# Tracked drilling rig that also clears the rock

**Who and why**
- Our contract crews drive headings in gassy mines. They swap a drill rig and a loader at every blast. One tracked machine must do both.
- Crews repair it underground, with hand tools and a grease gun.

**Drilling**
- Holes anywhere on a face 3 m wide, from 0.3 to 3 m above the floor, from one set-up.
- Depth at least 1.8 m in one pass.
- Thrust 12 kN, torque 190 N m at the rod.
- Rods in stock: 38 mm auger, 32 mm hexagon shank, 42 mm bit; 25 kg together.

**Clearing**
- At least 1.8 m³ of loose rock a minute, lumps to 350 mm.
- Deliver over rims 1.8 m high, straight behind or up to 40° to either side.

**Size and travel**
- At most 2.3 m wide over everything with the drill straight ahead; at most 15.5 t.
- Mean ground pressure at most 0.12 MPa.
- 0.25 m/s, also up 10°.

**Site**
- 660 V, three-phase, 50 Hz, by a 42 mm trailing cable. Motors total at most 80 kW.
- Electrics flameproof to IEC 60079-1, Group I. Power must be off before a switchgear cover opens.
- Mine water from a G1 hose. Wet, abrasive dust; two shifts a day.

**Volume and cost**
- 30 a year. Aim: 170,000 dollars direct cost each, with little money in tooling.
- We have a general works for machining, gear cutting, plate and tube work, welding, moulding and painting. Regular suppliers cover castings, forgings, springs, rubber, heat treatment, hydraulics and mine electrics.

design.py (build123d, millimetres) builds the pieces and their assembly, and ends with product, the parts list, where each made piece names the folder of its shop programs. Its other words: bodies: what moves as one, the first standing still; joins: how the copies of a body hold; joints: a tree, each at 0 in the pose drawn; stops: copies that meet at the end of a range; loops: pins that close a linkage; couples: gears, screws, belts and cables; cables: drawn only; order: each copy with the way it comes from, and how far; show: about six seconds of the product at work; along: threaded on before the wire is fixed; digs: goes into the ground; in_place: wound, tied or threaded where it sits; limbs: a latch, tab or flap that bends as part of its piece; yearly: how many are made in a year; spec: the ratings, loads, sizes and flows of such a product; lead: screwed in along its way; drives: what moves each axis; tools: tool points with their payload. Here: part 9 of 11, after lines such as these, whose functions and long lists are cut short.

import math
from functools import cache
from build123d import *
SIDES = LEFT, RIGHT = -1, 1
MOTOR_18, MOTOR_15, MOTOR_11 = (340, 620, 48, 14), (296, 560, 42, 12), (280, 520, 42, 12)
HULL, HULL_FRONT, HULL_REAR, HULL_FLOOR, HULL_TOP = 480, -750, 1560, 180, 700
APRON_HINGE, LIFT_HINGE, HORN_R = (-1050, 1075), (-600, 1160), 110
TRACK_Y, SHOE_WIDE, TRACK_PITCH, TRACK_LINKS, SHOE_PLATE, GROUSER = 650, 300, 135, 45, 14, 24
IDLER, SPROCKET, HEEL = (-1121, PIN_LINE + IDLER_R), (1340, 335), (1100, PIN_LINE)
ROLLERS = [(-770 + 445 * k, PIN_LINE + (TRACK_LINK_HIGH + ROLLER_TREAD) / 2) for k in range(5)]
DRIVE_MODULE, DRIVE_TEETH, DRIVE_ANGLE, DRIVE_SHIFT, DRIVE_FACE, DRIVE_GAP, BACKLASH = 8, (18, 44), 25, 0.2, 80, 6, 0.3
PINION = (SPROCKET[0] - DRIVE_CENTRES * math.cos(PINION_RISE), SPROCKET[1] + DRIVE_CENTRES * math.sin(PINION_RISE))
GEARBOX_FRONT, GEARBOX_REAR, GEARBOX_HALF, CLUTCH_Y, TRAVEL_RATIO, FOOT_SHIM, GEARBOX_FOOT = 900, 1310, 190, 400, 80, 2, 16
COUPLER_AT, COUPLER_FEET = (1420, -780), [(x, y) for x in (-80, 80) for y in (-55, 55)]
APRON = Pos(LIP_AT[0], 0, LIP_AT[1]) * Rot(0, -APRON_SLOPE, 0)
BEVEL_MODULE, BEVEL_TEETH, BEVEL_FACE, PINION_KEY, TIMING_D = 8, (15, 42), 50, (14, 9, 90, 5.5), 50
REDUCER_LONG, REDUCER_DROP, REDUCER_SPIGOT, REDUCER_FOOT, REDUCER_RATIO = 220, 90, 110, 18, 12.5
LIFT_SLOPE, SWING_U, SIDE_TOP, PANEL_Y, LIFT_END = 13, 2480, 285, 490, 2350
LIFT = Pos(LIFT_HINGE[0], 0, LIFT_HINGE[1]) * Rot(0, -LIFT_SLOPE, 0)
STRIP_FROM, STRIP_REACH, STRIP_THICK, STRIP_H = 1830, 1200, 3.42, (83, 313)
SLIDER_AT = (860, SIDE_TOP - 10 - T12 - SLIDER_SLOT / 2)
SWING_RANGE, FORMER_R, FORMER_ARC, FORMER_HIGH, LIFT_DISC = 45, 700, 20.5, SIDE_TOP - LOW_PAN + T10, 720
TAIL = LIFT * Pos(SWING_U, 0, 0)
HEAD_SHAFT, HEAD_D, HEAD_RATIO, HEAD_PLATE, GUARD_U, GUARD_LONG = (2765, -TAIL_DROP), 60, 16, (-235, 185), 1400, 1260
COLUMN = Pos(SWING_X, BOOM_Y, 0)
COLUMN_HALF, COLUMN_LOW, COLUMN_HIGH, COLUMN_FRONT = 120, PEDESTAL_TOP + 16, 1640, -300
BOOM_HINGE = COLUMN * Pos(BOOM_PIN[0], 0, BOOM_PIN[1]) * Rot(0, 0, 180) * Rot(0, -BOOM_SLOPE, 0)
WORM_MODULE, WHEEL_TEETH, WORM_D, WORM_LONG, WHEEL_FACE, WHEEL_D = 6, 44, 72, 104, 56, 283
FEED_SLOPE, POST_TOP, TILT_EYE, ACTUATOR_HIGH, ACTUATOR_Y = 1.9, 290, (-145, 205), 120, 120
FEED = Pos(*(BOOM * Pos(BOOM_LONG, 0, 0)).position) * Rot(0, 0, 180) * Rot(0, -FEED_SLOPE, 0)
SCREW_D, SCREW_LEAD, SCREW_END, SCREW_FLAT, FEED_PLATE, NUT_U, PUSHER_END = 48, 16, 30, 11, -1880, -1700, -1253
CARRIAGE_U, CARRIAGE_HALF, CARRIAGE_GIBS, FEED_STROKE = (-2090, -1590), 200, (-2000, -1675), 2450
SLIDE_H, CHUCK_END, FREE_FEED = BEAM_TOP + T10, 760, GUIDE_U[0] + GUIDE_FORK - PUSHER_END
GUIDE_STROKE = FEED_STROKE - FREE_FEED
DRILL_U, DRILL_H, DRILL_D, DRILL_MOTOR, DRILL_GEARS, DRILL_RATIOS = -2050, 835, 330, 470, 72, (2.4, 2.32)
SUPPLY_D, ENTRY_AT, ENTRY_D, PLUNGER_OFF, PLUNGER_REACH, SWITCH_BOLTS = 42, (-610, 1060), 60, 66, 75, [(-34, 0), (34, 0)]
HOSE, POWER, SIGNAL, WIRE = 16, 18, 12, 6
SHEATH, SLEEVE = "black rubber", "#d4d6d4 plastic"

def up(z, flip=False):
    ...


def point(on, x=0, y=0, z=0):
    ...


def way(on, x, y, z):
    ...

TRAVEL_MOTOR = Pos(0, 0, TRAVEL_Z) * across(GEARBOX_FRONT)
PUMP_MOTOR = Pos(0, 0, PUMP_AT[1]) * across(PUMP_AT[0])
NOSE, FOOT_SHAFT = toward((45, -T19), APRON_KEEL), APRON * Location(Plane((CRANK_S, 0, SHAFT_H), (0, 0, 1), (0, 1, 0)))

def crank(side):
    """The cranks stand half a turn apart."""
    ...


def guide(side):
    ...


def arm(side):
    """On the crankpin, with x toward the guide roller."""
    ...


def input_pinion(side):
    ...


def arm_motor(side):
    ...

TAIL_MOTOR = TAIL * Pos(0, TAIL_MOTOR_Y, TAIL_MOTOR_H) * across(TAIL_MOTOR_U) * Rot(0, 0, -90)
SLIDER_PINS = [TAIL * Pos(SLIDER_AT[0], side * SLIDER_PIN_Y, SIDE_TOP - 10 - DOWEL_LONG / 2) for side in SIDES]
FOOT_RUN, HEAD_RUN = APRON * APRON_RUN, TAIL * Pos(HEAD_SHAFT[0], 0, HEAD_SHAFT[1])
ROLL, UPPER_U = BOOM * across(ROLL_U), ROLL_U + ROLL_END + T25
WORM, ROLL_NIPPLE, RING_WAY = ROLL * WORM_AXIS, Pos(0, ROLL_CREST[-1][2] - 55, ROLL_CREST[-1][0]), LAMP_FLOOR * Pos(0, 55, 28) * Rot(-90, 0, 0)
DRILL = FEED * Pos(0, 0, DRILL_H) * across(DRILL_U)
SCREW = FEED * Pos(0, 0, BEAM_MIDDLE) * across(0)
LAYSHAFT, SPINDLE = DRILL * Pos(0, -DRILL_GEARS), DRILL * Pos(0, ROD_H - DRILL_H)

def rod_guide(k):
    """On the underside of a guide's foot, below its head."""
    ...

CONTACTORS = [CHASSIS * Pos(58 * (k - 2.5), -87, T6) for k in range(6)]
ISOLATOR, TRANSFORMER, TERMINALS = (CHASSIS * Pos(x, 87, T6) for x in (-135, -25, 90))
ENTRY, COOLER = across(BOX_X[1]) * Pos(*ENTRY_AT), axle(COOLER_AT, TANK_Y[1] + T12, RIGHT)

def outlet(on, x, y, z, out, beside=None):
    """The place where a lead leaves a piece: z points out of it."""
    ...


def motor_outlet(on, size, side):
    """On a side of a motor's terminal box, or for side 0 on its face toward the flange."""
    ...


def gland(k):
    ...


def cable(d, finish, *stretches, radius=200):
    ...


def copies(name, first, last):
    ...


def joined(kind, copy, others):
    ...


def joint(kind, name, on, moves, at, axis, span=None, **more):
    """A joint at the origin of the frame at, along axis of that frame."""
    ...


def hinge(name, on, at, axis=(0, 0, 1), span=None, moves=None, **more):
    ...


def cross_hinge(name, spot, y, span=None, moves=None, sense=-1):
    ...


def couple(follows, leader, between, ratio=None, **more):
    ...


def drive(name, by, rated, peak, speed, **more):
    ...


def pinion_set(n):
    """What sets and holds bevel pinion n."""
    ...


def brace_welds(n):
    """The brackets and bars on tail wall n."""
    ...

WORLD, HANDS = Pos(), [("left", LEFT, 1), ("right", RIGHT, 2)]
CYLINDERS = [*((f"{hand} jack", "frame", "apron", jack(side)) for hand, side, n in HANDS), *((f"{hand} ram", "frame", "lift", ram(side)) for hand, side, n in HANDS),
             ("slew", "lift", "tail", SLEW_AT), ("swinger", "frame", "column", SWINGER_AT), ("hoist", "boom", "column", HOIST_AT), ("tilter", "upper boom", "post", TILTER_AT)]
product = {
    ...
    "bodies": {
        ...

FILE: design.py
        "right pinion": ["Clutch hub-2", "Drive pinion-2", "Inner ring 32014-2", "Inner ring 32009-2"],
        "left sprocket": ["Hub gear-1", "Outer ring 32016-1", "Outer ring 32016-2", *copies("Dowel", 5, 8), "Hub V-ring-1", "Track sprocket-1", "Hub cap-1", "Grease nipple-1",
            *copies("Bolt M16x90", 1, 8), "Sprocket rim-1", "Sprocket rim-2"],
        "right sprocket": ["Hub gear-2", "Outer ring 32016-3", "Outer ring 32016-4", *copies("Dowel", 9, 12), "Hub V-ring-2", "Track sprocket-2", "Hub cap-2", "Grease nipple-2",
            *copies("Bolt M16x90", 9, 16), "Sprocket rim-3", "Sprocket rim-4"],
        "left idler": ["Idler-1", "Small bush-1", "Small bush-2", "Bush seal-1", "Bush seal-2"],
        "right idler": ["Idler-2", "Small bush-3", "Small bush-4", "Bush seal-3", "Bush seal-4"],
        "left roller 1": ["Small bush-5", "Small bush-6", "Track roller-1", "Bush seal-5", "Bush seal-6"],
        "left roller 2": ["Small bush-7", "Small bush-8", "Track roller-2", "Bush seal-7", "Bush seal-8"],
        "left roller 3": ["Small bush-9", "Small bush-10", "Track roller-3", "Bush seal-9", "Bush seal-10"],
        "left roller 4": ["Small bush-11", "Small bush-12", "Track roller-4", "Bush seal-11", "Bush seal-12"],
        "left roller 5": ["Small bush-13", "Small bush-14", "Track roller-5", "Bush seal-13", "Bush seal-14"],
        "right roller 1": ["Small bush-15", "Small bush-16", "Track roller-6", "Bush seal-15", "Bush seal-16"],
        "right roller 2": ["Small bush-17", "Small bush-18", "Track roller-7", "Bush seal-17", "Bush seal-18"],
        "right roller 3": ["Small bush-19", "Small bush-20", "Track roller-8", "Bush seal-19", "Bush seal-20"],
        "right roller 4": ["Small bush-21", "Small bush-22", "Track roller-9", "Bush seal-21", "Bush seal-22"],
        "right roller 5": ["Small bush-23", "Small bush-24", "Track roller-10", "Bush seal-23", "Bush seal-24"],
        "apron": [*copies("Bolt M16x35", 193, 200), "Outer ring 32016-5", "Outer ring 32016-6", *copies("Grease nipple", 16, 19), "Deck-1", "Lip-1",
            "Apron wall-1", "Apron wall-2", "Apron floor-1", "Apron pan-1", "Case back-1", "Case back-2", "Case top-1", "Case top-2", "Upper cup-1", "Upper cup-2", "Timing cup-1",
            "Timing cup-2", "Guide pin-1", "Guide pin-2", "Case front-1", "Case front-2", "Case side-1", "Case side-2", "Case bottom-1", "Case bottom-2", "Apron side-1", "Apron side-2",
            "Apron sole-1", "Jack rib-1", "Hinge arm-1", "Hinge arm-2", *copies("Jack lug", 1, 4), "Hinge hub-1", "Hinge hub-2", "Grease nipple-35", "Grease nipple-36", "Motor guard-1", "Motor guard-2", "Left back plate-1",
            "Right back plate-1", "Apron wing-1", *copies("Large bush", 1, 4), "Outer ring 22211-1", "Outer ring 22211-2", *copies("Cap gasket", 1, 4), *copies("Case cap", 1, 4),
            *copies("Bolt M8x20", 1, 16), "Arm reducer-1", "Arm reducer-2", "Motor-1", "Motor-2", "Spindle seal-1", "Spindle seal-2", "Case cover-1", "Case cover-2", "Lower cup-1",
            "Lower cup-2", *copies("Bolt M10x25", 1, 16), "Outer ring 32013-1", "Outer ring 32013-2", "Sunk washer-3", "Sunk washer-4", "Sunk screw-3", "Sunk screw-4",
            "Clevis pin-3", "Clevis pin-4", "Retaining ring-3", "Retaining ring-4", "Foot chain-1", *copies("Bolt M16x45", 29, 36), *copies("Bearing lug", 1, 4),
            *copies("Outer ring NA4910", 1, 4), *copies("Dowel", 13, 20), "Spray nozzle-1", "Spray nozzle-2", "Boot-1"],
        "timing shaft": ["Inner ring 22211-1", "Inner ring 22211-2", "Bevel pinion-1", "Bevel pinion-2", "Shaft collar-1", "Shaft collar-2", "Timing shaft-1", "Set screw-1", "Set screw-2",
            "Pinion spacer-1", "Pinion spacer-2", *pinion_set(1), *pinion_set(2), "Inner ring NA4910-1", "Inner ring NA4910-3"],
        "foot roller": ["Foot roller-1", "Foot bush-1", "Foot bush-2", "Bush seal-25", "Bush seal-26", "Grease nipple-15"],
        "left arm shaft": ["Bevel pinion-3", *pinion_set(3), "Arm reducer output-1", "Inner ring NA4910-2"],
        "right arm shaft": ["Bevel pinion-4", *pinion_set(4), "Arm reducer output-2", "Inner ring NA4910-4"],
        "left arm rotor": ["Arm reducer input-1", "Motor rotor-1"],
        "right arm rotor": ["Arm reducer input-2", "Motor rotor-2"],
        "left crank": ["Bolt M20x40-7", "Inner ring 32016-5", "Lock washer-3", "Crank disc-1", "Crank spindle-1", "Crankpin-1", "Bevel wheel-1", "Inner ring 32013-1",
            "Sunk washer-1", "Sunk screw-1", "Crankpin cap-1", "Crank shim-1", "Wheel shim-3"],
        "right crank": ["Bolt M20x40-8", "Inner ring 32016-6", "Lock washer-4", "Crank disc-2", "Crank spindle-2", "Crankpin-2", "Bevel wheel-2", "Inner ring 32013-2",
            "Sunk washer-2", "Sunk screw-2", "Crankpin cap-2", "Crank shim-2", "Wheel shim-4"],
        "left guide roller": ["Small bush-25", "Small bush-26", "Guide roller-1", "Bush seal-27", "Bush seal-28", "Grease nipple-20"],
        "right guide roller": ["Small bush-27", "Small bush-28", "Guide roller-2", "Bush seal-29", "Bush seal-30", "Grease nipple-21"],
        "left arm": ["Large bush-5", "Large bush-6", "Gathering arm-1", "Arm sleeve-1", "Arm cheek-1", "Arm cheek-2", "Claw-1", "Claw pin-1", "Claw pin-2", "Arm seal-1", "Arm seal-2",
            "Grease nipple-22"],
        "right arm": ["Large bush-7", "Large bush-8", "Gathering arm-2", "Arm sleeve-2", "Arm cheek-3", "Arm cheek-4", "Claw-2", "Claw pin-3", "Claw pin-4", "Arm seal-3", "Arm seal-4",
            "Grease nipple-23"],
        "left jack barrel": ["Jack barrel-1"],
        "right jack barrel": ["Jack barrel-2"],
        "left jack rod": ["Jack rod-1"],
        "right jack rod": ["Jack rod-2"],
        "left ram barrel": ["Ram barrel-1"],
        "right ram barrel": ["Ram barrel-2"],
        "left ram rod": ["Ram rod-1"],
        "right ram rod": ["Ram rod-2"],
        "lift": [*copies("Grease nipple", 26, 29), "Knuckle-2", "Hinge hub-3", "Hinge hub-4", *copies("Large bush", 9, 12), *copies("Bolt M10x25", 21, 26), "Clevis pin-7", "Clevis pin-9",
            "Clevis pin-10", "Retaining ring-7", "Retaining ring-9", "Retaining ring-10", "Lift pan-1", "Lift wall-1", "Lift wall-2", "Lift tongue-1", "Lift floor-1", "Front rib-1",
            "Middle rib-1", "Rear rib-1", "Keel web-1", "Slew brace-1", "Keel plate-1", "Eye lug-5", "Eye lug-6", "Lift arm-1", "Lift arm-2", *copies("Ram lug", 1, 4), "Ledge-1", "Ledge-2",
            "Left panel-1", "Right panel-1", "Panel flange-1", "Spill shield-1", "Large grommet-1", "Large grommet-2", "Pivot pin-1", "Pivot pin-2",
            "Side strip-1", "Side strip-2", "Strip slider-1", "Strip slider-2", "Dowel-21", "Dowel-22", *copies("Bolt M10x25", 27, 30),
            "Strip packing-1", "Strip packing-2", "Long chain-1", "Long chain-2", "Bolt M12x30-33", "Bolt M12x30-34", "Pivot cover-1", "Sunk screw-5", "Sunk screw-6", "Return horn-1",
            "Return horn-2", "Panel rib-1", "Ledge block-1", "Ledge block-2", "Former-1", "Former-2"],
        "slew barrel": ["Slew barrel-1"],
        "slew rod": ["Slew rod-1"],
        "tail": ["Screw block-5", "Screw block-6", "Flat pad-5", "Flat pad-6", "Former-3", "Former-4", "Tapped pad-1", "Tapped pad-2", *copies("Bolt M16x35", 209, 216), "Bolt M20x180-5", "Bolt M20x180-6", "Lock nut-5", "Lock nut-6", "Large bush-13", "Large bush-14",
            "Clevis pin-8", "Retaining ring-8", "Large grommet-3", "Tail pan-1", "Tail wall-1", "Tail wall-2", "Tail web-1", "Tail lever-1", "Tail keel-1", "Tail tongue-1", "Pivot hub-1",
            "Pivot hub-2", "Tail floor-1", "Tail liner-1", "Tail liner-2", "Tail rib-1", "Tail rib-2", "Tail rail-1", "Tail rail-2", "Motor bracket-1", "Guard bracket-1", "Shaft cover-1",
            "Shaft cover-2", "Grommet-1", "Take-up plate-1", "Take-up plate-2", *copies("Large slot washer", 9, 16), "Flange unit-1", "Head reducer-1",
            "Conveyor motor-1", "Fan grille-1", "Drive guard-1", *copies("Bolt M10x25", 17, 20), "Bulkhead lamp-1", "Lamp glass-1", "Bolt M8x20-17", "Bolt M8x20-18", "Tail chain-1",
            *copies("Bolt M16x35", 201, 208), *copies("Bolt M16x35", 217, 220), *copies("Brace shelf", 1, 4), *copies("Brace bar", 1, 6),
            *(f"{name}-{n}" for name in ("Brace cheek", "Brace boss", "Tail skid") for n in (1, 2)), "Spray nozzle-3", "Coupling sleeve-1", "Bolt M6x12-1", "Bolt M6x12-2"],
        "head shaft": [*copies("Set screw", 3, 5), "Head hub-1", "Head sprocket-1", "Head shaft-1", "Head key-1", "Head key-2", "Flange unit insert-1", "Head reducer output-1"],
        "conveyor rotor": ["Head reducer input-1", "Shaft coupling-1", "Drive shaft-1", "Slip clutch-1", *copies("Cross pin", 1, 3), "Motor rotor-3"],
        "column": ["Grease nipple-33", "Bolt M12x30-63", "Bolt M12x30-64", "Large bush-15", "Large bush-16", "Clevis pin-12", "Retaining ring-12", "Pivot hub-3", "Pivot hub-4",
            "Column foot-1", "Column side-1", "Column side-2", "Column front-1", "Column head-1", "Column lever-1", "Hoist foot-1", "Hoist foot-2", "Large clevis pin-1",
            "Large retaining ring-1", "Boom pin-1"],
        "swinger barrel": ["Swinger barrel-1"],
        "swinger rod": ["Swinger rod-1"],
        "hoist barrel": ["Hoist barrel-1"],
        "hoist rod": ["Hoist rod-1"],
        "boom": [*copies("Bolt M12x35", 45, 54), "Grease nipple-32", "Bolt M12x30-61", "Bolt M12x30-62", "Large bush-17", "Large bush-18", "Bolt M8x20-38", "Bolt M8x20-39",
            "Bulkhead lamp-2", "Lamp glass-2", "Large clevis pin-2", "Large retaining ring-2", "Lower boom-1", "Heel disc-1", "Heel plate-1", "Heel plate-2", "Heel hub-1", "Roll housing-1",
            "Hoist lug-1", "Hoist lug-2", "Valve pad-1", "Worm cup-1", "Worm cup-2", "Roll cover-1", "Front roll cup-1", "Cover spigot-1", "Roll seal-1", "Outer ring 32024-1",
            "Outer ring 32022-1", "Outer ring 30308-1", "Outer ring 30308-2", "Worm cap-1", *copies("Bolt M8x20", 40, 45), "Motor neck-1", "Roll motor-1", *copies("Bolt M8x130", 1, 6),
            "Boom valve-1", "Crank shim-3"],
        "upper boom": [*copies("Bolt M16x45", 37, 44), "Lock washer-5", "Bolt M20x40-17", *copies("Dowel", 23, 26), "Hinge hub-5", "Grease nipple-37", "Large bush-19", "Large bush-20", "Clevis pin-13",
            "Retaining ring-13", "Inner ring 32024-1", "Roll shaft-1", "Roll key-1", "Worm wheel-1", "Inner ring 32022-1", "Roll washer-1", "Upper boom-1", "Boom flange-1",
            "Boom hub-1", "Tilt foot-1", "Tilt foot-2", "Hose junction-1", "Head disc-1", "Head plate-1", "Head plate-2", "Hose clamp-1", "Roll key-2", "Roll shim-1"],
        "worm": ["Worm-1", "Inner ring 30308-1", "Inner ring 30308-2", "Worm key-1", "Worm coupling-1", "Roll motor shaft-1", "Worm key-2"],
        "tilter barrel": ["Tilter barrel-1"],
        "tilter rod": ["Tilter rod-1"],
        "post": [*copies("Bolt M16x35", 231, 234), "Dowel-27", "Dowel-28", "Grease nipple-34", "Bolt M12x30-65", "Bolt M12x30-66", "Hinge pin-3", "Clevis pin-14", "Retaining ring-14",
            "Post flange-1", "Post sleeve-1", "Post ear-1", "Post ear-2", "Tilt lug-1", "Tilt lug-2", "King bush-1", "King bush-2", "Swing actuator-1"],
        "cradle": ["End washer-3", "Lock washer-6", "Bolt M20x40-18", "Clevis pin-15", "Retaining ring-15", "Actuator pinion-1", "Cradle-1", "King pin-1", "Flat pad-9", "Flat pad-10", "Cradle lug-1",
            "Cradle lug-2", *copies("Gib", 1, 4), *copies("Sunk screw", 7, 14), "Advance barrel-1"],
        "beam": ["Bolt M16x35-235", *copies("Bolt M12x35", 55, 58), *copies("Bolt M10x25", 33, 36), "Clevis pin-16", "Retaining ring-16", "Beam channel-1", "Beam channel-2",
            *copies("Beam tie", 1, 4), "Flat pad-11", "Flat pad-12", "Feed plate-1", "Spike sleeve-1", "Spike sleeve-2", "Beam nose-1", "Screw cup-1", "Spike-1", "Spike-2", "Eye lug-8",
            "Eye lug-9", "Nose strip-1", "Nose strip-2", *copies("Weld nut", 1, 4), "Spike tip-1", "Spike tip-2", "Outer ring 3206-1", "Feed motor-1", "Front guide foot-1", "Guide stand-1",
            "Rear gusset-1", "Rear gusset-2", "Guide head-1", "Guide bush-1", "Advance rod-1"],
        "feed screw": ["Inner ring 3206-1", "Lead screw-1", "Feed motor hub-1"],
        "carriage": [*copies("Gib", 7, 10), "Feed nut-1", "Carriage-1", "Carriage fork-1", "Pusher-1", *copies("Bolt M12x35", 63, 70), "Drill gear case-1", "Drill motor-1",
            *copies("Bolt M16x45", 45, 48), "Eye bolt-1", *copies("Bolt M8x20", 46, 49)],
        "middle guide": ["Bolt M16x35-236", *copies("Bolt M12x35", 59, 62), "Gib-5", "Gib-6", "Guide stand-2", "Rear gusset-3", "Guide head-2", "Guide bush-2", "Middle guide foot-1",
            "Front gusset-1", "Guide fork-1", "Eye bolt-2", "Friction plunger-1", "Friction plunger-2", "Screw steady-1", "Bolt M12x30-67", "Bolt M12x30-68"],
        "drill rotor": ["Drill rotor-1"],
        "layshaft": ["Drill layshaft-1"],
        "spindle": ["Drill spindle-1", "Sunk screw-15"],
    },
    "joins": [
        # MIG fillet welds; wear plate and 42CrMo4 are preheated.
        *joined("weld", "Hull floor-1", ["Hull wall-1", "Hull wall-2", "Hull front-1", "Hull bulkhead-1", "Hull rear-1", "Hull knee-1", "Hull knee-2"]),
        *joined("weld", "Hull wall-1", ["Hull front-1", "Hull bulkhead-1", "Hull rear-1", "Hull deck-1", *copies("Fender rib", 1, 4), "Left fender-1", "Pinion cup-1", "Drive case-1",
            *copies("Track tie", 1, 3)]),
        *joined("weld", "Hull wall-2", ["Hull front-1", "Hull bulkhead-1", "Hull rear-1", "Hull deck-1", "Fender rib-5", *copies("Pedestal rib", 1, 3), "Hull knee-1", "Hull knee-2",
            "Right fender-1", "Pinion cup-2", "Drive case-2", *copies("Track tie", 4, 6)]),
        *joined("weld", "Hull front-1", ["Hull deck-1", *copies("Eye lug", 1, 4)]),
        *joined("weld", "Hull bulkhead-1", copies("Ram foot", 1, 4)),
        *joined("weld", "Hull deck-1", ["Cheek-1", "Cheek-2", "Hull knee-1"]),
        *joined("weld", "Cheek-1", ["Fixed pan-1", "Fixed floor-1", "Cheek liner-1", "Lamp shelf-1"]),
        *joined("weld", "Cheek-2", ["Fixed pan-1", "Fixed floor-1", "Cheek liner-2"]),
        *joined("weld", "Fixed floor-1", ["Knuckle-1", "Cheek liner-1", "Cheek liner-2"]),
        *joined("weld", "Fender rib-1", ["Left fender-1", "Fender edge-1"]),
        *joined("weld", "Fender rib-2", ["Left fender-1", "Fender edge-1"]),
        *joined("weld", "Fender rib-3", ["Left fender-1", "Fender edge-1"]),
        *joined("weld", "Fender rib-4", ["Left fender-1", "Fender edge-1"]),
        *joined("weld", "Fender rib-5", ["Right fender-1", "Fender edge-2"]),
        *joined("weld", "Pedestal rib-1", ["Right fender-1", "Fender edge-2"]),
        *joined("weld", "Pedestal rib-2", ["Right fender-1", "Fender edge-2"]),
        *joined("weld", "Pedestal rib-3", ["Right fender-1", "Fender edge-2"]),
        *joined("weld", "Left fender-1", ["Fender edge-1"]),
        *joined("weld", "Right fender-1", ["Fender edge-2"]),
        *joined("weld", "Lamp shelf-1", ["Lamp hood-1"]),
        *joined("weld", "Track tie-1", ["Track frame side-2"]),
        *joined("weld", "Track tie-2", ["Track frame side-2"]),
        *joined("weld", "Track tie-3", ["Track frame side-2"]),
        *joined("weld", "Track tie-4", ["Track frame side-3"]),
        *joined("weld", "Track tie-5", ["Track frame side-3"]),
        *joined("weld", "Track tie-6", ["Track frame side-3"]),
        *joined("weld", "Track runner-1", ["Track frame side-1", "Track frame side-2"]),
        *joined("weld", "Track runner-2", ["Track frame side-3", "Track frame side-4"]),
        *joined("weld", "Track frame side-1", [*copies("Track web", 1, 3), "Screw block-1"]),
        *joined("weld", "Track frame side-2", [*copies("Track web", 1, 3), "Screw block-2"]),
        *joined("weld", "Track frame side-3", [*copies("Track web", 4, 6), "Screw block-3"]),
        *joined("weld", "Track frame side-4", [*copies("Track web", 4, 6), "Screw block-4"]),
        *joined("weld", "Track frame side-1", copies("Track boss", 1, 4)),
        *joined("weld", "Track frame side-4", copies("Track boss", 5, 8)),
        *joined("weld", "Drive cover-1", ["Pinion cap-1"]),
        *joined("weld", "Drive cover-2", ["Pinion cap-2"]),
        *([f"Flat pad-{k}", plate, "weld"] for k, plate in enumerate([*copies("Idler slider", 1, 4), *copies("Take-up plate", 1, 2)], 1)),
        *joined("weld", "Deck-1", ["Lip-1", "Apron wall-1", "Apron wall-2", "Case back-1", "Case back-2", "Guide pin-1", "Guide pin-2", "Apron side-1", "Apron side-2", "Jack rib-1",
            "Hinge arm-1", "Hinge arm-2", "Motor guard-1", "Motor guard-2", "Left back plate-1", "Right back plate-1", "Apron wing-1"]),
        *joined("weld", "Lip-1", ["Apron side-1", "Apron side-2", "Apron sole-1"]),
        *joined("weld", "Apron wall-1", ["Apron floor-1", "Apron pan-1", "Case back-1", "Case top-1", "Timing cup-1", "Case front-1", "Case bottom-1", "Apron sole-1", "Jack rib-1"]),
        *joined("weld", "Apron wall-2", ["Apron floor-1", "Apron pan-1", "Case back-2", "Case top-2", "Timing cup-2", "Case front-2", "Case bottom-2", "Apron sole-1", "Jack rib-1"]),
        *joined("weld", "Apron pan-1", ["Jack rib-1", *copies("Jack lug", 1, 4)]),
        *joined("weld", "Boot-1", ["Apron wall-1", "Apron wall-2", "Apron pan-1", "Deck-1"]),
        *joined("weld", "Case back-1", ["Case top-1", "Case side-1", "Case bottom-1", "Hinge arm-1"]),
        *joined("weld", "Case back-2", ["Case top-2", "Case side-2", "Case bottom-2", "Hinge arm-2"]),
        *joined("weld", "Case top-1", ["Upper cup-1", "Case front-1", "Case side-1", "Bearing lug-1", "Bearing lug-2"]),
        *joined("weld", "Case top-2", ["Upper cup-2", "Case front-2", "Case side-2", "Bearing lug-3", "Bearing lug-4"]),
        *joined("weld", "Case front-1", ["Case side-1", "Case bottom-1"]),
        *joined("weld", "Case front-2", ["Case side-2", "Case bottom-2"]),
        *joined("weld", "Case side-1", ["Case bottom-1"]),
        *joined("weld", "Case side-2", ["Case bottom-2"]),
        *joined("weld", "Apron side-1", ["Apron sole-1"]),
        *joined("weld", "Apron side-2", ["Apron sole-1"]),
        *joined("weld", "Jack rib-1", ["Hinge arm-1", "Hinge arm-2", *copies("Jack lug", 1, 4)]),
        *joined("weld", "Hinge arm-1", ["Hinge hub-1"]),
        *joined("weld", "Hinge arm-2", ["Hinge hub-2"]),
        *joined("weld", "Left back plate-1", ["Apron wing-1"]),
        *joined("weld", "Crank disc-1", ["Crank spindle-1", "Crankpin-1"]),
        *joined("weld", "Crank disc-2", ["Crank spindle-2", "Crankpin-2"]),
        *joined("weld", "Case cover-1", ["Lower cup-1"]),
        *joined("weld", "Case cover-2", ["Lower cup-2"]),
        *joined("weld", "Gathering arm-1", ["Arm sleeve-1", "Arm cheek-1", "Arm cheek-2"]),
        *joined("weld", "Gathering arm-2", ["Arm sleeve-2", "Arm cheek-3", "Arm cheek-4"]),
        *joined("weld", "Lift pan-1", ["Lift wall-1", "Lift wall-2", "Front rib-1", "Middle rib-1", "Rear rib-1", "Keel web-1", "Slew brace-1"]),
        *joined("weld", "Lift wall-1", ["Lift tongue-1", "Lift floor-1", "Front rib-1", "Middle rib-1", "Ledge-1", "Strip packing-1"]),
        *joined("weld", "Former-1", ["Lift wall-1", "Lift tongue-1", "Lift floor-1", "Rear rib-1", "Ledge-1", "Return horn-1"]),
        *joined("weld", "Lift wall-2", ["Lift tongue-1", "Lift floor-1", "Front rib-1", "Middle rib-1", "Ledge-2", "Strip packing-2"]),
        *joined("weld", "Former-2", ["Lift wall-2", "Lift tongue-1", "Lift floor-1", "Rear rib-1", "Ledge-2", "Return horn-2"]),
        *joined("weld", "Knuckle-2", ["Lift wall-1", "Lift wall-2", "Lift floor-1"]),
        *joined("weld", "Front rib-1", ["Slew brace-1", "Lift arm-1", "Lift arm-2", "Ledge-1", "Ledge-2", "Left panel-1", "Right panel-1"]),
        *joined("weld", "Middle rib-1", ["Keel web-1", "Slew brace-1", "Keel plate-1", "Eye lug-5", "Eye lug-6", *copies("Ram lug", 1, 4), "Ledge-1", "Ledge-2", "Left panel-1",
            "Right panel-1"]),
        *joined("weld", "Rear rib-1", ["Keel web-1", "Keel plate-1", *copies("Ram lug", 1, 4), "Ledge-1", "Ledge-2", "Left panel-1", "Right panel-1"]),
        *joined("weld", "Keel web-1", ["Keel plate-1"]),
        *joined("weld", "Lift arm-1", ["Hinge hub-3"]),
        *joined("weld", "Lift arm-2", ["Hinge hub-4"]),
        *joined("weld", "Ledge-1", ["Left panel-1"]),
        *joined("weld", "Ledge-2", ["Right panel-1", "Ledge block-1", "Ledge block-2"]),
        *joined("weld", "Left panel-1", ["Panel flange-1", "Spill shield-1", "Panel rib-1"]),
        *joined("weld", "Tail pan-1", ["Tail wall-1", "Tail wall-2", "Tail web-1"]),
        *joined("weld", "Former-3", ["Tail wall-1", "Tail tongue-1", "Tail floor-1", "Tail rail-1", "Tapped pad-1", "Tapped pad-2"]),
        *joined("weld", "Former-4", ["Tail wall-2", "Tail tongue-1", "Tail floor-1", "Tail rail-2"]),
        *joined("weld", "Tail wall-1", ["Screw block-5", "Tail web-1", "Tail keel-1", "Tail tongue-1", "Tail floor-1", "Tail liner-1", "Tail rib-1", "Tail rail-1",
            "Motor bracket-1", "Guard bracket-1", "Shaft cover-1", "Shaft cover-2"]),
        *joined("weld", "Tail wall-2", ["Screw block-6", "Tail web-1", "Tail keel-1", "Tail tongue-1", "Tail floor-1", "Tail liner-2", "Tail rib-2", "Tail rail-2"]),
        *joined("weld", "Tail web-1", ["Tail lever-1", "Tail keel-1"]),
        *joined("weld", "Tail keel-1", ["Pivot hub-1"]),
        *joined("weld", "Tail tongue-1", ["Pivot hub-2"]),
        *joined("weld", "Tail floor-1", ["Tail liner-1", "Tail liner-2"]),
        *brace_welds(1),
        *brace_welds(2),
        *joined("weld", "Motor bracket-1", ["Shaft cover-1", "Shaft cover-2"]),
        *joined("weld", "Guard bracket-1", ["Shaft cover-1", "Shaft cover-2"]),
        *joined("weld", "Head hub-1", ["Head sprocket-1"]),
        *joined("weld", "Box floor-1", ["Box back-1", "Box front end-1", "Box rear end-1", "Box flange-1"]),
        *joined("weld", "Box back-1", [*copies("Tapped pad", 3, 6), "Box front end-1", "Box rear end-1", "Box roof-1"]),
        *joined("weld", "Box front end-1", ["Box roof-1", "Box flange-1"]),
        *joined("weld", "Box rear end-1", ["Earth stud-1", "Box roof-1", "Box flange-1", "Supply entry-1"]),
        *joined("weld", "Box roof-1", ["Box flange-1"]),
        *joined("weld", "Box hatch-1", ["Hatch handle-1", "Hatch shroud-1"]),
        *joined("weld", "Tank foot-1", ["Tank back-1", "Flat pad-7", "Flat pad-8"]),
        *joined("weld", "Tank back-1", ["Tank floor-1", "Tank shell-1", "Tank top-1", "Hose union-1", "Oil cooler-1"]),
        *joined("weld", "Flat pad-7", ["Tank floor-1"]),
        *joined("weld", "Flat pad-8", ["Tank floor-1"]),
        *joined("weld", "Tank floor-1", ["Tank shell-1"]),
        *joined("weld", "Tank shell-1", ["Glass pad-1", "Tank top-1", *copies("Tapped pad", 7, 10)]),

        *joined("weld", "Pedestal foot-1", [*copies("Pedestal web", 1, 3), "Pedestal side-1", "Pedestal side-2"]),
        *joined("weld", "Pedestal web-1", ["Pedestal side-1", "Pedestal side-2", "Pedestal top-1"]),
        *joined("weld", "Pedestal web-2", ["Pedestal side-1", "Pedestal side-2", "Pedestal top-1"]),
        *joined("weld", "Pedestal web-3", ["Hose union-2", "Pedestal side-1", "Pedestal side-2", "Pedestal top-1"]),
        *joined("weld", "Pedestal side-1", ["Pedestal top-1", "Pedestal shield-1"]),
        *joined("weld", "Pedestal side-2", ["Pedestal top-1", "Pedestal shield-1"]),
        *joined("weld", "Pedestal top-1", ["Pedestal shield-1", "Ear post-1", "Ear brace-1", "Ear brace-2", "Swinger wall-1", "Swinger post-1", "Swinger post-2"]),
        *joined("weld", "Pedestal shield-1", ["Eye lug-7"]),
        *joined("weld", "Ear post-1", ["Ear brace-1", "Ear brace-2", "Upper ear-1"]),
        *joined("weld", "Ear brace-1", ["Upper ear-1"]),
        *joined("weld", "Ear brace-2", ["Upper ear-1"]),
        *joined("weld", "Swinger wall-1", ["Swinger post-1", "Swinger post-2", "Swinger lug-1", "Swinger lug-2"]),
        *joined("weld", "Column foot-1", ["Pivot hub-3", "Column side-1", "Column side-2", "Column front-1"]),
        *joined("weld", "Column side-1", ["Column front-1", "Column head-1"]),
        *joined("weld", "Column side-2", ["Column front-1", "Column head-1", "Column lever-1"]),
        *joined("weld", "Column front-1", ["Hoist foot-1", "Hoist foot-2"]),
        *joined("weld", "Column head-1", ["Pivot hub-4"]),
        *joined("weld", "Column pin-1", ["Column pin head-2"]),
        *joined("weld", "Lift shaft-1", ["Column pin head-1"]),
        *joined("weld", "Lower boom-1", ["Heel disc-1", "Roll housing-1", "Hoist lug-1", "Hoist lug-2", "Valve pad-1"]),
        *joined("weld", "Heel disc-1", ["Heel plate-1", "Heel plate-2"]),
        *joined("weld", "Heel plate-1", ["Heel hub-1"]),
        *joined("weld", "Heel plate-2", ["Heel hub-1"]),
        *joined("weld", "Roll housing-1", ["Hoist lug-1", "Hoist lug-2", "Worm cup-1", "Worm cup-2"]),
        *joined("weld", "Roll cover-1", ["Front roll cup-1", "Cover spigot-1"]),
        *joined("weld", "Front roll cup-1", ["Cover spigot-1"]),
        *joined("weld", "Upper boom-1", ["Boom flange-1", "Boom hub-1", "Tilt foot-1", "Tilt foot-2", "Hose junction-1", "Head disc-1"]),
        *joined("weld", "Boom flange-1", ["Boom hub-1"]),
        *joined("weld", "Head disc-1", ["Head plate-1", "Head plate-2"]),
        *joined("weld", "Head plate-1", ["Hinge hub-5"]),
        *joined("weld", "Head plate-2", ["Hinge hub-5"]),
        *joined("weld", "Post flange-1", ["Post sleeve-1", "Post ear-1", "Post ear-2", "Tilt lug-1", "Tilt lug-2"]),
        *joined("weld", "Post sleeve-1", ["Post ear-1", "Post ear-2", "Tilt lug-1", "Tilt lug-2"]),
        *joined("weld", "Cradle-1", ["King pin-1", "Flat pad-9", "Flat pad-10"]),
        *joined("weld", "Flat pad-9", ["Cradle lug-1", "Cradle lug-2"]),
        *joined("weld", "Flat pad-10", ["Cradle lug-1", "Cradle lug-2"]),
        *joined("weld", "Beam channel-1", [*copies("Beam tie", 1, 4), "Flat pad-11", "Flat pad-12", "Feed plate-1", "Spike sleeve-2", "Beam nose-1", "Nose strip-2"]),
        *joined("weld", "Beam channel-2", [*copies("Beam tie", 1, 4), "Flat pad-11", "Flat pad-12", "Feed plate-1", "Spike sleeve-1", "Beam nose-1", "Nose strip-1"]),
        *joined("weld", "Beam tie-4", ["Flat pad-12", "Beam nose-1"]),
        *joined("weld", "Spike sleeve-1", ["Beam nose-1", "Spike-1"]),
        *joined("weld", "Spike sleeve-2", ["Beam nose-1", "Spike-2"]),
        *joined("weld", "Beam nose-1", ["Screw cup-1", "Spike-1", "Spike-2", "Eye lug-8", "Eye lug-9", "Nose strip-1", "Nose strip-2"]),
        *joined("weld", "Nose strip-1", ["Weld nut-1", "Weld nut-2"]),
        *joined("weld", "Nose strip-2", ["Weld nut-3", "Weld nut-4"]),
        *joined("weld", "Front guide foot-1", ["Guide stand-1", "Rear gusset-1", "Rear gusset-2"]),
        *joined("weld", "Guide stand-1", ["Rear gusset-1", "Rear gusset-2", "Guide head-1"]),
        *joined("weld", "Rear gusset-1", ["Guide head-1"]),
        *joined("weld", "Rear gusset-2", ["Guide head-1"]),
        *joined("weld", "Middle guide foot-1", ["Guide stand-2", "Rear gusset-3", "Front gusset-1", "Guide fork-1"]),
        *joined("weld", "Guide stand-2", ["Rear gusset-3", "Guide head-2", "Front gusset-1"]),
        *joined("weld", "Rear gusset-3", ["Guide head-2"]),
        *joined("weld", "Front gusset-1", ["Guide head-2"]),
        *joined("weld", "Carriage-1", ["Carriage fork-1", "Pusher-1"]),
        *joined("weld", "Carriage fork-1", ["Pusher-1"]),
        *joined("weld", "Track sprocket-1", ["Sprocket rim-1", "Sprocket rim-2"]),
        *joined("weld", "Track sprocket-2", ["Sprocket rim-3", "Sprocket rim-4"]),
        *joined("weld", "Box lid-1", ["Lid shroud-1"]),
        *joined("weld", "Fender edge-1", ["Fender strap-1"]),
        *joined("weld", "Fender edge-2", ["Fender strap-2"]),
        # Bushes, bearing rings, seals, grommets, spring pins and keys. These are only push fits: the drive pinions' splines, keyed hubs on motor shafts,
        # the feed hub on its flat, and the inner ring of 3206
        *joined("press", "Gearbox input-1", ["Travel rotor-1"]),
        *joined("press", "Pinion cup-1", ["Pinion seal-1", "Outer ring 32014-1"]),
        *joined("press", "Clutch hub-1", ["Drive pinion-1"]),
        *joined("press", "Drive pinion-1", ["Inner ring 32014-1", "Inner ring 32009-1"]),
        *joined("press", "Pinion cap-1", ["Outer ring 32009-1"]),
        *joined("press", "Hub spindle-1", ["Inner ring 32016-1", "Inner ring 32016-2"]),
        *joined("press", "Hub gear-1", ["Outer ring 32016-1", "Outer ring 32016-2", *copies("Dowel", 5, 8), "Hub V-ring-1"]),
        *joined("press", "Drive case-1", ["Dowel-1", "Dowel-2"]),
        *joined("press", "Drive cover-1", ["Dowel-1", "Dowel-2"]),
        *joined("press", "Track sprocket-1", copies("Dowel", 5, 8)),
        *joined("press", "Pinion cup-2", ["Pinion seal-2", "Outer ring 32014-2"]),
        *joined("press", "Clutch hub-2", ["Drive pinion-2"]),
        *joined("press", "Drive pinion-2", ["Inner ring 32014-2", "Inner ring 32009-2"]),
        *joined("press", "Pinion cap-2", ["Outer ring 32009-2"]),
        *joined("press", "Hub spindle-2", ["Inner ring 32016-3", "Inner ring 32016-4"]),
        *joined("press", "Hub gear-2", ["Outer ring 32016-3", "Outer ring 32016-4", *copies("Dowel", 9, 12), "Hub V-ring-2"]),
        *joined("press", "Drive case-2", ["Dowel-3", "Dowel-4"]),
        *joined("press", "Drive cover-2", ["Dowel-3", "Dowel-4"]),
        *joined("press", "Track sprocket-2", copies("Dowel", 9, 12)),
        *joined("press", "Idler-1", ["Small bush-1", "Small bush-2"]),
        *joined("press", "Track roller-1", ["Small bush-5", "Small bush-6"]),
        *joined("press", "Track roller-2", ["Small bush-7", "Small bush-8"]),
        *joined("press", "Track roller-3", ["Small bush-9", "Small bush-10"]),
        *joined("press", "Track roller-4", ["Small bush-11", "Small bush-12"]),
        *joined("press", "Track roller-5", ["Small bush-13", "Small bush-14"]),
        *joined("press", "Idler-2", ["Small bush-3", "Small bush-4"]),
        *joined("press", "Track roller-6", ["Small bush-15", "Small bush-16"]),
        *joined("press", "Track roller-7", ["Small bush-17", "Small bush-18"]),
        *joined("press", "Track roller-8", ["Small bush-19", "Small bush-20"]),
        *joined("press", "Track roller-9", ["Small bush-21", "Small bush-22"]),
        *joined("press", "Track roller-10", ["Small bush-23", "Small bush-24"]),
        *joined("press", "Hinge hub-1", ["Large bush-1", "Large bush-2"]),
        *joined("press", "Hinge hub-2", ["Large bush-3", "Large bush-4"]),
        *joined("press", "Timing shaft-1", [*copies("Pinion key", 1, 4), "Inner ring NA4910-1", "Inner ring NA4910-3"]),
        *joined("press", "Timing cup-1", ["Outer ring 22211-1"]),
        *joined("press", "Timing cup-2", ["Outer ring 22211-2"]),
        *joined("press", "Foot roller-1", ["Foot bush-1", "Foot bush-2"]),
        *joined("press", "Arm reducer output-1", ["Pinion key-5", "Pinion key-6", "Inner ring NA4910-2"]),
        *joined("press", "Arm reducer input-1", ["Motor rotor-1"]),
        *joined("press", "Crank spindle-1", ["Inner ring 32016-5", "Inner ring 32013-1"]),
        *joined("press", "Upper cup-1", ["Outer ring 32016-5", "Spindle seal-1"]),
        *joined("press", "Lower cup-1", ["Outer ring 32013-1"]),
        *joined("press", "Arm reducer output-2", ["Pinion key-7", "Pinion key-8", "Inner ring NA4910-4"]),
        *joined("press", "Arm reducer input-2", ["Motor rotor-2"]),
        *joined("press", "Crank spindle-2", ["Inner ring 32016-6", "Inner ring 32013-2"]),
        *joined("press", "Upper cup-2", ["Outer ring 32016-6", "Spindle seal-2"]),
        *joined("press", "Lower cup-2", ["Outer ring 32013-2"]),
        *joined("press", "Guide roller-1", ["Small bush-25", "Small bush-26"]),
        *joined("press", "Arm sleeve-1", ["Large bush-5", "Large bush-6"]),
        *joined("press", "Gathering arm-1", ["Claw pin-1", "Claw pin-2"]),
        *joined("press", "Claw-1", ["Claw pin-1", "Claw pin-2"]),
        *joined("press", "Guide roller-2", ["Small bush-27", "Small bush-28"]),
        *joined("press", "Arm sleeve-2", ["Large bush-7", "Large bush-8"]),
        *joined("press", "Gathering arm-2", ["Claw pin-3", "Claw pin-4"]),
        *joined("press", "Claw-2", ["Claw pin-3", "Claw pin-4"]),
        *joined("press", "Hinge hub-3", ["Large bush-9", "Large bush-10"]),
        *joined("press", "Hinge hub-4", ["Large bush-11", "Large bush-12"]),
        *joined("press", "Middle rib-1", ["Large grommet-1"]),
        *joined("press", "Rear rib-1", ["Large grommet-2"]),
        *joined("press", "Pivot hub-1", ["Large bush-13"]),
        *joined("press", "Pivot hub-2", ["Large bush-14"]),
        *joined("press", "Tail web-1", ["Large grommet-3"]),
        *joined("press", "Tail wall-1", ["Grommet-1"]),
        *joined("press", "Head shaft-1", ["Head key-1", "Head key-2"]),
        *joined("press", "Motor rotor-3", ["Slip clutch-1"]),
        *joined("press", "Slip clutch-1", ["Cross pin-1"]),
        *joined("press", "Drive shaft-1", ["Cross pin-1", "Cross pin-2"]),
        *joined("press", "Shaft coupling-1", ["Cross pin-2", "Cross pin-3"]),
        *joined("press", "Head reducer input-1", ["Cross pin-3"]),
        *joined("press", "Lamp shelf-1", ["Grommet-2"]),
        *joined("press", "Pivot hub-3", ["Large bush-15"]),
        *joined("press", "Pivot hub-4", ["Large bush-16"]),
        *joined("press", "Heel hub-1", ["Large bush-17", "Large bush-18"]),
        *joined("press", "Front roll cup-1", ["Roll seal-1", "Outer ring 32024-1"]),
        *joined("press", "Roll shaft-1", [*copies("Dowel", 23, 26), "Inner ring 32024-1", "Roll key-1", "Inner ring 32022-1", "Roll key-2"]),
        *joined("press", "Roll housing-1", ["Outer ring 32022-1"]),
        *joined("press", "Worm-1", ["Inner ring 30308-1", "Inner ring 30308-2", "Worm key-1", "Worm coupling-1", "Worm key-2"]),
        *joined("press", "Worm cup-1", ["Outer ring 30308-1"]),
        *joined("press", "Worm cup-2", ["Outer ring 30308-2"]),
        *joined("press", "Roll motor shaft-1", ["Worm coupling-1"]),
        *joined("press", "Hinge hub-5", ["Large bush-19", "Large bush-20"]),
        *joined("press", "Boom flange-1", copies("Dowel", 23, 26)),
        *joined("press", "Strip slider-1", ["Dowel-21"]),
        *joined("press", "Strip slider-2", ["Dowel-22"]),
        *joined("press", "Post sleeve-1", ["King bush-1", "King bush-2"]),
        *joined("press", "Post flange-1", ["Dowel-27", "Dowel-28"]),
        *joined("press", "Swing actuator-1", ["Dowel-27", "Dowel-28"]),
        *joined("press", "Spike-1", ["Spike tip-1"]),
        *joined("press", "Spike-2", ["Spike tip-2"]),
        *joined("press", "Lead screw-1", ["Inner ring 3206-1", "Feed motor hub-1"]),
        *joined("press", "Screw cup-1", ["Outer ring 3206-1"]),
        *joined("press", "Small bush-1", ["Bush seal-1"]),
        *joined("press", "Small bush-2", ["Bush seal-2"]),
        *joined("press", "Small bush-3", ["Bush seal-3"]),
        *joined("press", "Small bush-4", ["Bush seal-4"]),
        *joined("press", "Small bush-5", ["Bush seal-5"]),
        *joined("press", "Small bush-6", ["Bush seal-6"]),
        *joined("press", "Small bush-7", ["Bush seal-7"]),
        *joined("press", "Small bush-8", ["Bush seal-8"]),
        *joined("press", "Small bush-9", ["Bush seal-9"]),
        *joined("press", "Small bush-10", ["Bush seal-10"]),
        *joined("press", "Small bush-11", ["Bush seal-11"]),
        *joined("press", "Small bush-12", ["Bush seal-12"]),
        *joined("press", "Small bush-13", ["Bush seal-13"]),
        *joined("press", "Small bush-14", ["Bush seal-14"]),
        *joined("press", "Small bush-15", ["Bush seal-15"]),
        *joined("press", "Small bush-16", ["Bush seal-16"]),
        *joined("press", "Small bush-17", ["Bush seal-17"]),
        *joined("press", "Small bush-18", ["Bush seal-18"]),
        *joined("press", "Small bush-19", ["Bush seal-19"]),
        *joined("press", "Small bush-20", ["Bush seal-20"]),
        *joined("press", "Small bush-21", ["Bush seal-21"]),
        *joined("press", "Small bush-22", ["Bush seal-22"]),
        *joined("press", "Small bush-23", ["Bush seal-23"]),
        *joined("press", "Small bush-24", ["Bush seal-24"]),
        *joined("press", "Small bush-25", ["Bush seal-27"]),
        *joined("press", "Small bush-26", ["Bush seal-28"]),
        *joined("press", "Small bush-27", ["Bush seal-29"]),
        *joined("press", "Small bush-28", ["Bush seal-30"]),
        *joined("press", "Foot bush-1", ["Bush seal-25"]),
        *joined("press", "Foot bush-2", ["Bush seal-26"]),
        *joined("press", "Large bush-5", ["Arm seal-1"]),
        *joined("press", "Large bush-6", ["Arm seal-2"]),
        *joined("press", "Large bush-7", ["Arm seal-3"]),
        *joined("press", "Large bush-8", ["Arm seal-4"]),
        *joined("press", "Bearing lug-1", ["Outer ring NA4910-1"]),
        *joined("press", "Bearing lug-2", ["Outer ring NA4910-2"]),
        *joined("press", "Case bottom-1", copies("Dowel", 13, 16)),
        *joined("press", "Case cover-1", copies("Dowel", 13, 16)),
        *joined("press", "Bearing lug-3", ["Outer ring NA4910-3"]),
        *joined("press", "Bearing lug-4", ["Outer ring NA4910-4"]),
        *joined("press", "Case bottom-2", copies("Dowel", 17, 20)),
        *joined("press", "Case cover-2", copies("Dowel", 17, 20)),
        *joined("rests", "Apron floor-1", ["Foot chain-1"]),
        *joined("rests", "Fixed floor-1", ["Short chain-1"]),
        *joined("rests", "Fixed pan-1", ["Short chain-2"]),
        *joined("rests", "Lift floor-1", ["Long chain-1"]),
        *joined("rests", "Lift pan-1", ["Long chain-2"]),
        *joined("rests", "Tail floor-1", ["Tail chain-1"]),
        *joined("clamp", "Upper boom-1", ["Hose clamp-1"]),
        *joined("clamp", "Timing shaft-1", ["Inner ring 22211-1", "Inner ring 22211-2"]),
    ],
    # Take-ups, valve levers, buttons, cocks and the isolator's handle stand fixed as they are set
    "joints": [
        *(cross_hinge(f"{hand} track", SPROCKET, side * TRACK_Y, moves=f"{hand} sprocket") for hand, side, n in HANDS),
        *(cross_hinge(f"{hand} pinion", PINION, side * HULL) for hand, side, n in HANDS),
        *(cross_hinge(f"{hand} idler", IDLER, side * TRACK_Y) for hand, side, n in HANDS),
        *(cross_hinge(f"{hand} roller {k}", spot, side * TRACK_Y) for hand, side, n in HANDS for k, spot in enumerate(ROLLERS, 1)),
        hinge("travel rotor", "frame", TRAVEL_MOTOR),
        hinge("pump", "frame", PUMP_MOTOR, moves="pump rotor"),
        cross_hinge("apron lift", APRON_HINGE, 0, [-18.5, 0.5], "apron", 1),
        *(hinge(f"{hand} crank", "apron", crank(side), (0, 0, side)) for hand, side, n in HANDS),
        *(hinge(f"{hand} arm", f"{hand} crank", arm(side)) for hand, side, n in HANDS),
        *(hinge(f"{hand} guide roller", "apron", guide(side)) for hand, side, n in HANDS),
        *(hinge(f"{hand} arm shaft", "apron", input_pinion(side), (0, 0, side)) for hand, side, n in HANDS),
        *(hinge(f"{hand} arm rotor", "apron", arm_motor(side), (0, 0, side)) for hand, side, n in HANDS),
        hinge("timing shaft", "apron", FOOT_SHAFT),
        hinge("foot roller", "apron", FOOT_SHAFT),
        cross_hinge("tail lift", LIFT_HINGE, 0, [-13, 7], "lift"),
        hinge("tail swing", "lift", TAIL, span=[-SWING_RANGE, SWING_RANGE], moves="tail"),
        hinge("conveyor", "tail", HEAD_RUN, (0, 1, 0), moves="head shaft"),
        hinge("conveyor rotor", "tail", TAIL_MOTOR),
        hinge("boom swing", "frame", COLUMN * up(COLUMN_HIGH), span=[-35, 35], moves="column"),
        hinge("boom lift", "column", BOOM_HINGE, (0, -1, 0), [-37, 33], "boom"),
        hinge("boom roll", "boom", ROLL, span=[-180, 180], moves="upper boom"),
        hinge("worm", "boom", WORM),
        hinge("feed tilt", "upper boom", FEED, (0, -1, 0), [-74, 20], "post"),
        hinge("feed swing", "post", FEED * up(POST_TOP), span=[-45, 45], moves="cradle"),
        joint("slide", "beam advance", "cradle", "beam", SCREW, (0, 0, 1), [-450, 450]),
        joint("slide", "drill feed", "beam", "carriage", SCREW * up(NUT_U), (0, 0, 1), [0, FEED_STROKE], after={"middle guide": GUIDE_STROKE}),
        # The carriage's pusher takes it forward and the drag rope back; between them its two friction plungers keep it
        joint("slide", "middle guide", "beam", "middle guide", rod_guide(0), (1, 0, 0), [0, GUIDE_STROKE], holds_by=["Friction plunger-1", "Beam channel-2"]),
        hinge("feed screw", "beam", SCREW),
        hinge("spindle", "carriage", SPINDLE),
        hinge("layshaft", "carriage", LAYSHAFT),
        hinge("drill rotor", "carriage", DRILL),
        *(hinge(f"{name} barrel", on, at[0], (0, 1, 0)) for name, on, pushed, at in CYLINDERS),
        *(joint("slide", f"{name} rod", f"{name} barrel", f"{name} rod", at[1], (1, 0, 0)) for name, on, pushed, at in CYLINDERS),
    ],
    "limbs": [{"name": f"{hand} strip", "of": f"Side strip-{n}", "box": [[SWING_U, -STRIP_H[1], -1], [SWING_U + STRIP_REACH + 1, STRIP_H[1], STRIP_THICK + 1]], "at": list(point(TAIL, z=SLIDER_AT[1])), "axis": list(way(TAIL, 0, 0, 1)),
               "range": [-SWING_RANGE, SWING_RANGE], "with": [f"Strip slider-{n}", f"Dowel-{20 + n}", *copies("Bolt M10x25", 25 + 2 * n, 26 + 2 * n)]} for hand, side, n in HANDS],
    "loops": [
        *({"between": [f"{name} rod", pushed], "at": list(at[1].position), "axis": list(way(at[1], 0, 1, 0))} for name, on, pushed, at in CYLINDERS),
        *({"type": "slot", "between": [f"{hand} arm", f"{hand} guide roller"], "at": list(point(guide(side), z=50)), "axis": list(way(APRON, 0, 0, 1)), "along": list(way(arm(side), 1, 0, 0))} for hand, side, n in HANDS),
        *({"type": "slot", "between": ["tail", f"{hand} strip"], "at": list(SLIDER_PINS[n - 1].position), "axis": list(way(TAIL, 0, 0, 1)), "along": list(way(TAIL, 1, 0, 0))} for hand, side, n in HANDS),
    ],
    "couples": [
        # One motor drives both tracks; to steer, a clutch in the gearbox lets go of one. Both are listed as closed
        couple("left pinion", "left track", ["Drive pinion-1", "Hub gear-1"], -DRIVE_TEETH[1] / DRIVE_TEETH[0]),
        couple("travel rotor", "left pinion", ["Gearbox input-1", "Clutch hub-1"], TRAVEL_RATIO, unit=True),
        couple("right pinion", "travel rotor", ["Clutch hub-2", "Gearbox input-1"], 1 / TRAVEL_RATIO, unit=True),
        couple("right track", "right pinion", ["Hub gear-2", "Drive pinion-2"], -DRIVE_TEETH[0] / DRIVE_TEETH[1]),
        *(couple(f"{hand} idler", f"{hand} track", [f"Idler-{n}", f"Sprocket rim-{2 * n}"], belt=f"Track chain-{n}") for hand, side, n in HANDS),
        couple("timing shaft", "left crank", ["Bevel pinion-1", "Bevel wheel-1"], -BEVEL_TEETH[1] / BEVEL_TEETH[0]),
        couple("right crank", "timing shaft", ["Bevel wheel-2", "Bevel pinion-2"], -BEVEL_TEETH[0] / BEVEL_TEETH[1]),
        *(couple(f"{hand} arm shaft", f"{hand} crank", [f"Bevel pinion-{n + 2}", f"Bevel wheel-{n}"], BEVEL_TEETH[1] / BEVEL_TEETH[0]) for hand, side, n in HANDS),
        *(couple(f"{hand} arm rotor", f"{hand} arm shaft", [f"Arm reducer input-{n}", f"Arm reducer output-{n}"], REDUCER_RATIO, unit=True) for hand, side, n in HANDS),
        couple("conveyor rotor", "conveyor", ["Head reducer input-1", "Head reducer output-1"], HEAD_RATIO, unit=True),
        couple("worm", "boom roll", ["Worm-1", "Worm wheel-1"], WHEEL_TEETH),
        couple("feed screw", "drill feed", ["Lead screw-1", "Feed nut-1"], -360 / SCREW_LEAD, unit=True),
        # The two spur stages inside the bought drill
        couple("layshaft", "spindle", ["Drill layshaft-1", "Drill spindle-1"], -DRILL_RATIOS[1], unit=True),
        couple("drill rotor", "layshaft", ["Drill rotor-1", "Drill layshaft-1"], -DRILL_RATIOS[0], unit=True),
    ],
    "stops": [{"joint": "middle guide", "at": at, "between": ["Guide fork-1", f"Flat pad-{n}"]} for n, at in enumerate((0, GUIDE_STROKE), 11)],
    "drives": [
        # One motor for both tracks, in the gearbox's low gear; the high gear doubles the speed. At the peak both steering clutches slip
        drive("left track", ["Travel motor-1", "Travel rotor-1"], 18000, 29000, 45, brake=True),
        drive("pump", ["Pump motor-1", "Pump rotor-1"], 71, 140, 8820),
        # Cylinders at their shortest lever, less friction, in the stroke that works (the weaker, if both do): rated at 14 MPa, peak at 16, the advance at its own limit
        # Their locks are the brakes. A pair is listed by its left one, with the torque of both
        drive("apron lift", ["Jack barrel-1", "Jack rod-1"], 76000, 87000, 5, brake=True),
        drive("tail lift", ["Ram barrel-1", "Ram rod-1"], 146000, 167000, 2.5, brake=True),
        drive("tail swing", ["Slew barrel-1", "Slew rod-1"], 11500, 13000, 8, brake=True),
        drive("boom swing", ["Swinger barrel-1", "Swinger rod-1"], 22000, 25000, 5, brake=True),
        drive("boom lift", ["Hoist barrel-1", "Hoist rod-1"], 40500, 46500, 5, brake=True),
        drive("feed tilt", ["Tilter barrel-1", "Tilter rod-1"], 7300, 8300, 8, brake=True),
        drive("feed swing", ["Swing actuator-1", "Actuator pinion-1"], 8900, 10200, 8, brake=True),
        drive("beam advance", ["Advance barrel-1", "Advance rod-1"], 16000, 19000, 100, brake=True),
        # The right crank has a like motor, and the timing shaft ties the two; only the left is listed
        drive("left crank", ["Motor-1", "Motor rotor-1"], 3000, 4600, 252),
        drive("conveyor", ["Conveyor motor-1", "Motor rotor-3"], 1400, 2400, 550),
        drive("boom roll", ["Roll motor-1", "Roll motor shaft-1"], 8000, 9100, 12, brake=True),
        drive("drill feed", ["Feed motor-1", "Feed motor hub-1"], 12000, 17000, 72),
        drive("spindle", ["Drill motor-1", "Drill rotor-1"], 190, 380, 1590),
    ],
    "tools": [{"on": "Drill spindle-1", "at": list(point(SPINDLE, z=CHUCK_END)), "payload_kg": 25}],
    "digs": ["Lip-1", "Deck-1", "Apron side-1", "Apron side-2", "Apron sole-1", "Claw-1", "Claw-2"],
    # Supply: 660 V three-phase with pilot and earth, by the trailing cable to the coupler and on to the isolator and its 100 A fuses; the earth core ends on the box's stud
    # 660 V, each by its own contactor and overload relay, with cores for earth and thermal switch: left and right arm motor 17 A each, drill 6.5 A, conveyor 17 A, pump 12.5 A, travel 21 A
    # 36 V, 3.1 A from the transformer by the terminal strip: headlamp, tail lamp, boom lamp
    # 24 V, 0.7 A from its rectifier to the pilot board: J2 the loop of both stop buttons, both cover switches and the isolator's contact, J3 the horn, J4 the control stations' buttons and the six coils; an open loop drops every contactor
    # The cover switches and the isolator's contact also break the trailing cable's pilot core, so the gate-end box cuts the supply once the isolator is turned off; if that is forgotten, only as a cover starts to lift
    # Oil, 16 MPa, 34 l/min: tank, pump, loader's bank, boom's bank, filter, tank; the mine's water cools it by 5 kW. The loader's spools: apron, tail lift, tail swing, left and right clutch (which let off the brakes), gear, reverse
    # The boom's spools: swing, and by one sleeve lift, roll, tilt, feed swing, advance and feed
    # A cable's cores, the wires that run together in the box, and the hoses in one sleeve are drawn as one line
    "cables": [
        # Supply and motors
        cable(SUPPLY_D, SHEATH, ("frame", ENTRY, 30, 125), ("frame", WORLD, (-60, -535, 1020), (230, -500, 770), (1000, -500, 775)),
              ("frame", outlet(Pos(*COUPLER_AT, HULL_TOP), -130, 0, 47, (-1, 0, 0)), 180, 0)),
        cable(24, SHEATH, ("frame", ISOLATOR * Pos(0, 50, 135), 0, 70), ("frame", WORLD, (-520, -740, 1080)), ("frame", ENTRY, -110, 10)),
        cable(POWER, SHEATH, ("frame", CONTACTORS[5] * Pos(0, -48, 95), 0, 70), ("frame", gland(1), -40, 237), ("frame", WORLD, (-200, -420, 810), (145, -145, 710)),
              ("frame", motor_outlet(TRAVEL_MOTOR, MOTOR_18, 1), 185, 0)),
        cable(POWER, SHEATH, ("frame", CONTACTORS[4] * Pos(0, -48, 95), 0, 40), ("frame", gland(2), -30, 179), ("frame", WORLD, (-110, -395, 710), (-145, 155, 695)),
              ("frame", motor_outlet(PUMP_MOTOR, MOTOR_11, 0), 100, 0)),
        cable(POWER, SHEATH, ("frame", CONTACTORS[3] * Pos(0, -48, 95), 0, 80), ("frame", gland(4), -40, 147), ("frame", WORLD, (-55, -370, 940), (-345, -425, 1025)),
              ("lift", LIFT, (320, -220, -250), (1300, -220, -205), (2260, -220, -225)), ("tail", TAIL, (10, -60, -190), (290, -145, -217), (925, -235, -285), (1300, -290, -240)),
              ("tail", motor_outlet(TAIL_MOTOR, MOTOR_15, 1), 50, 0)),
        cable(POWER, SHEATH, ("frame", CONTACTORS[1] * Pos(0, -48, 95), 0, 50), ("frame", WORLD, (-395, -745, 940)), ("frame", gland(7), -50, 217),
              ("frame", WORLD, (-195, -180, 830), (-250, -65, 615), (-535, -15, 575), (-1010, -20, 595)), ("apron", APRON, (1495, -275, -515)),
              ("apron", motor_outlet(arm_motor(LEFT), MOTOR_15, -1), 90, 0)),
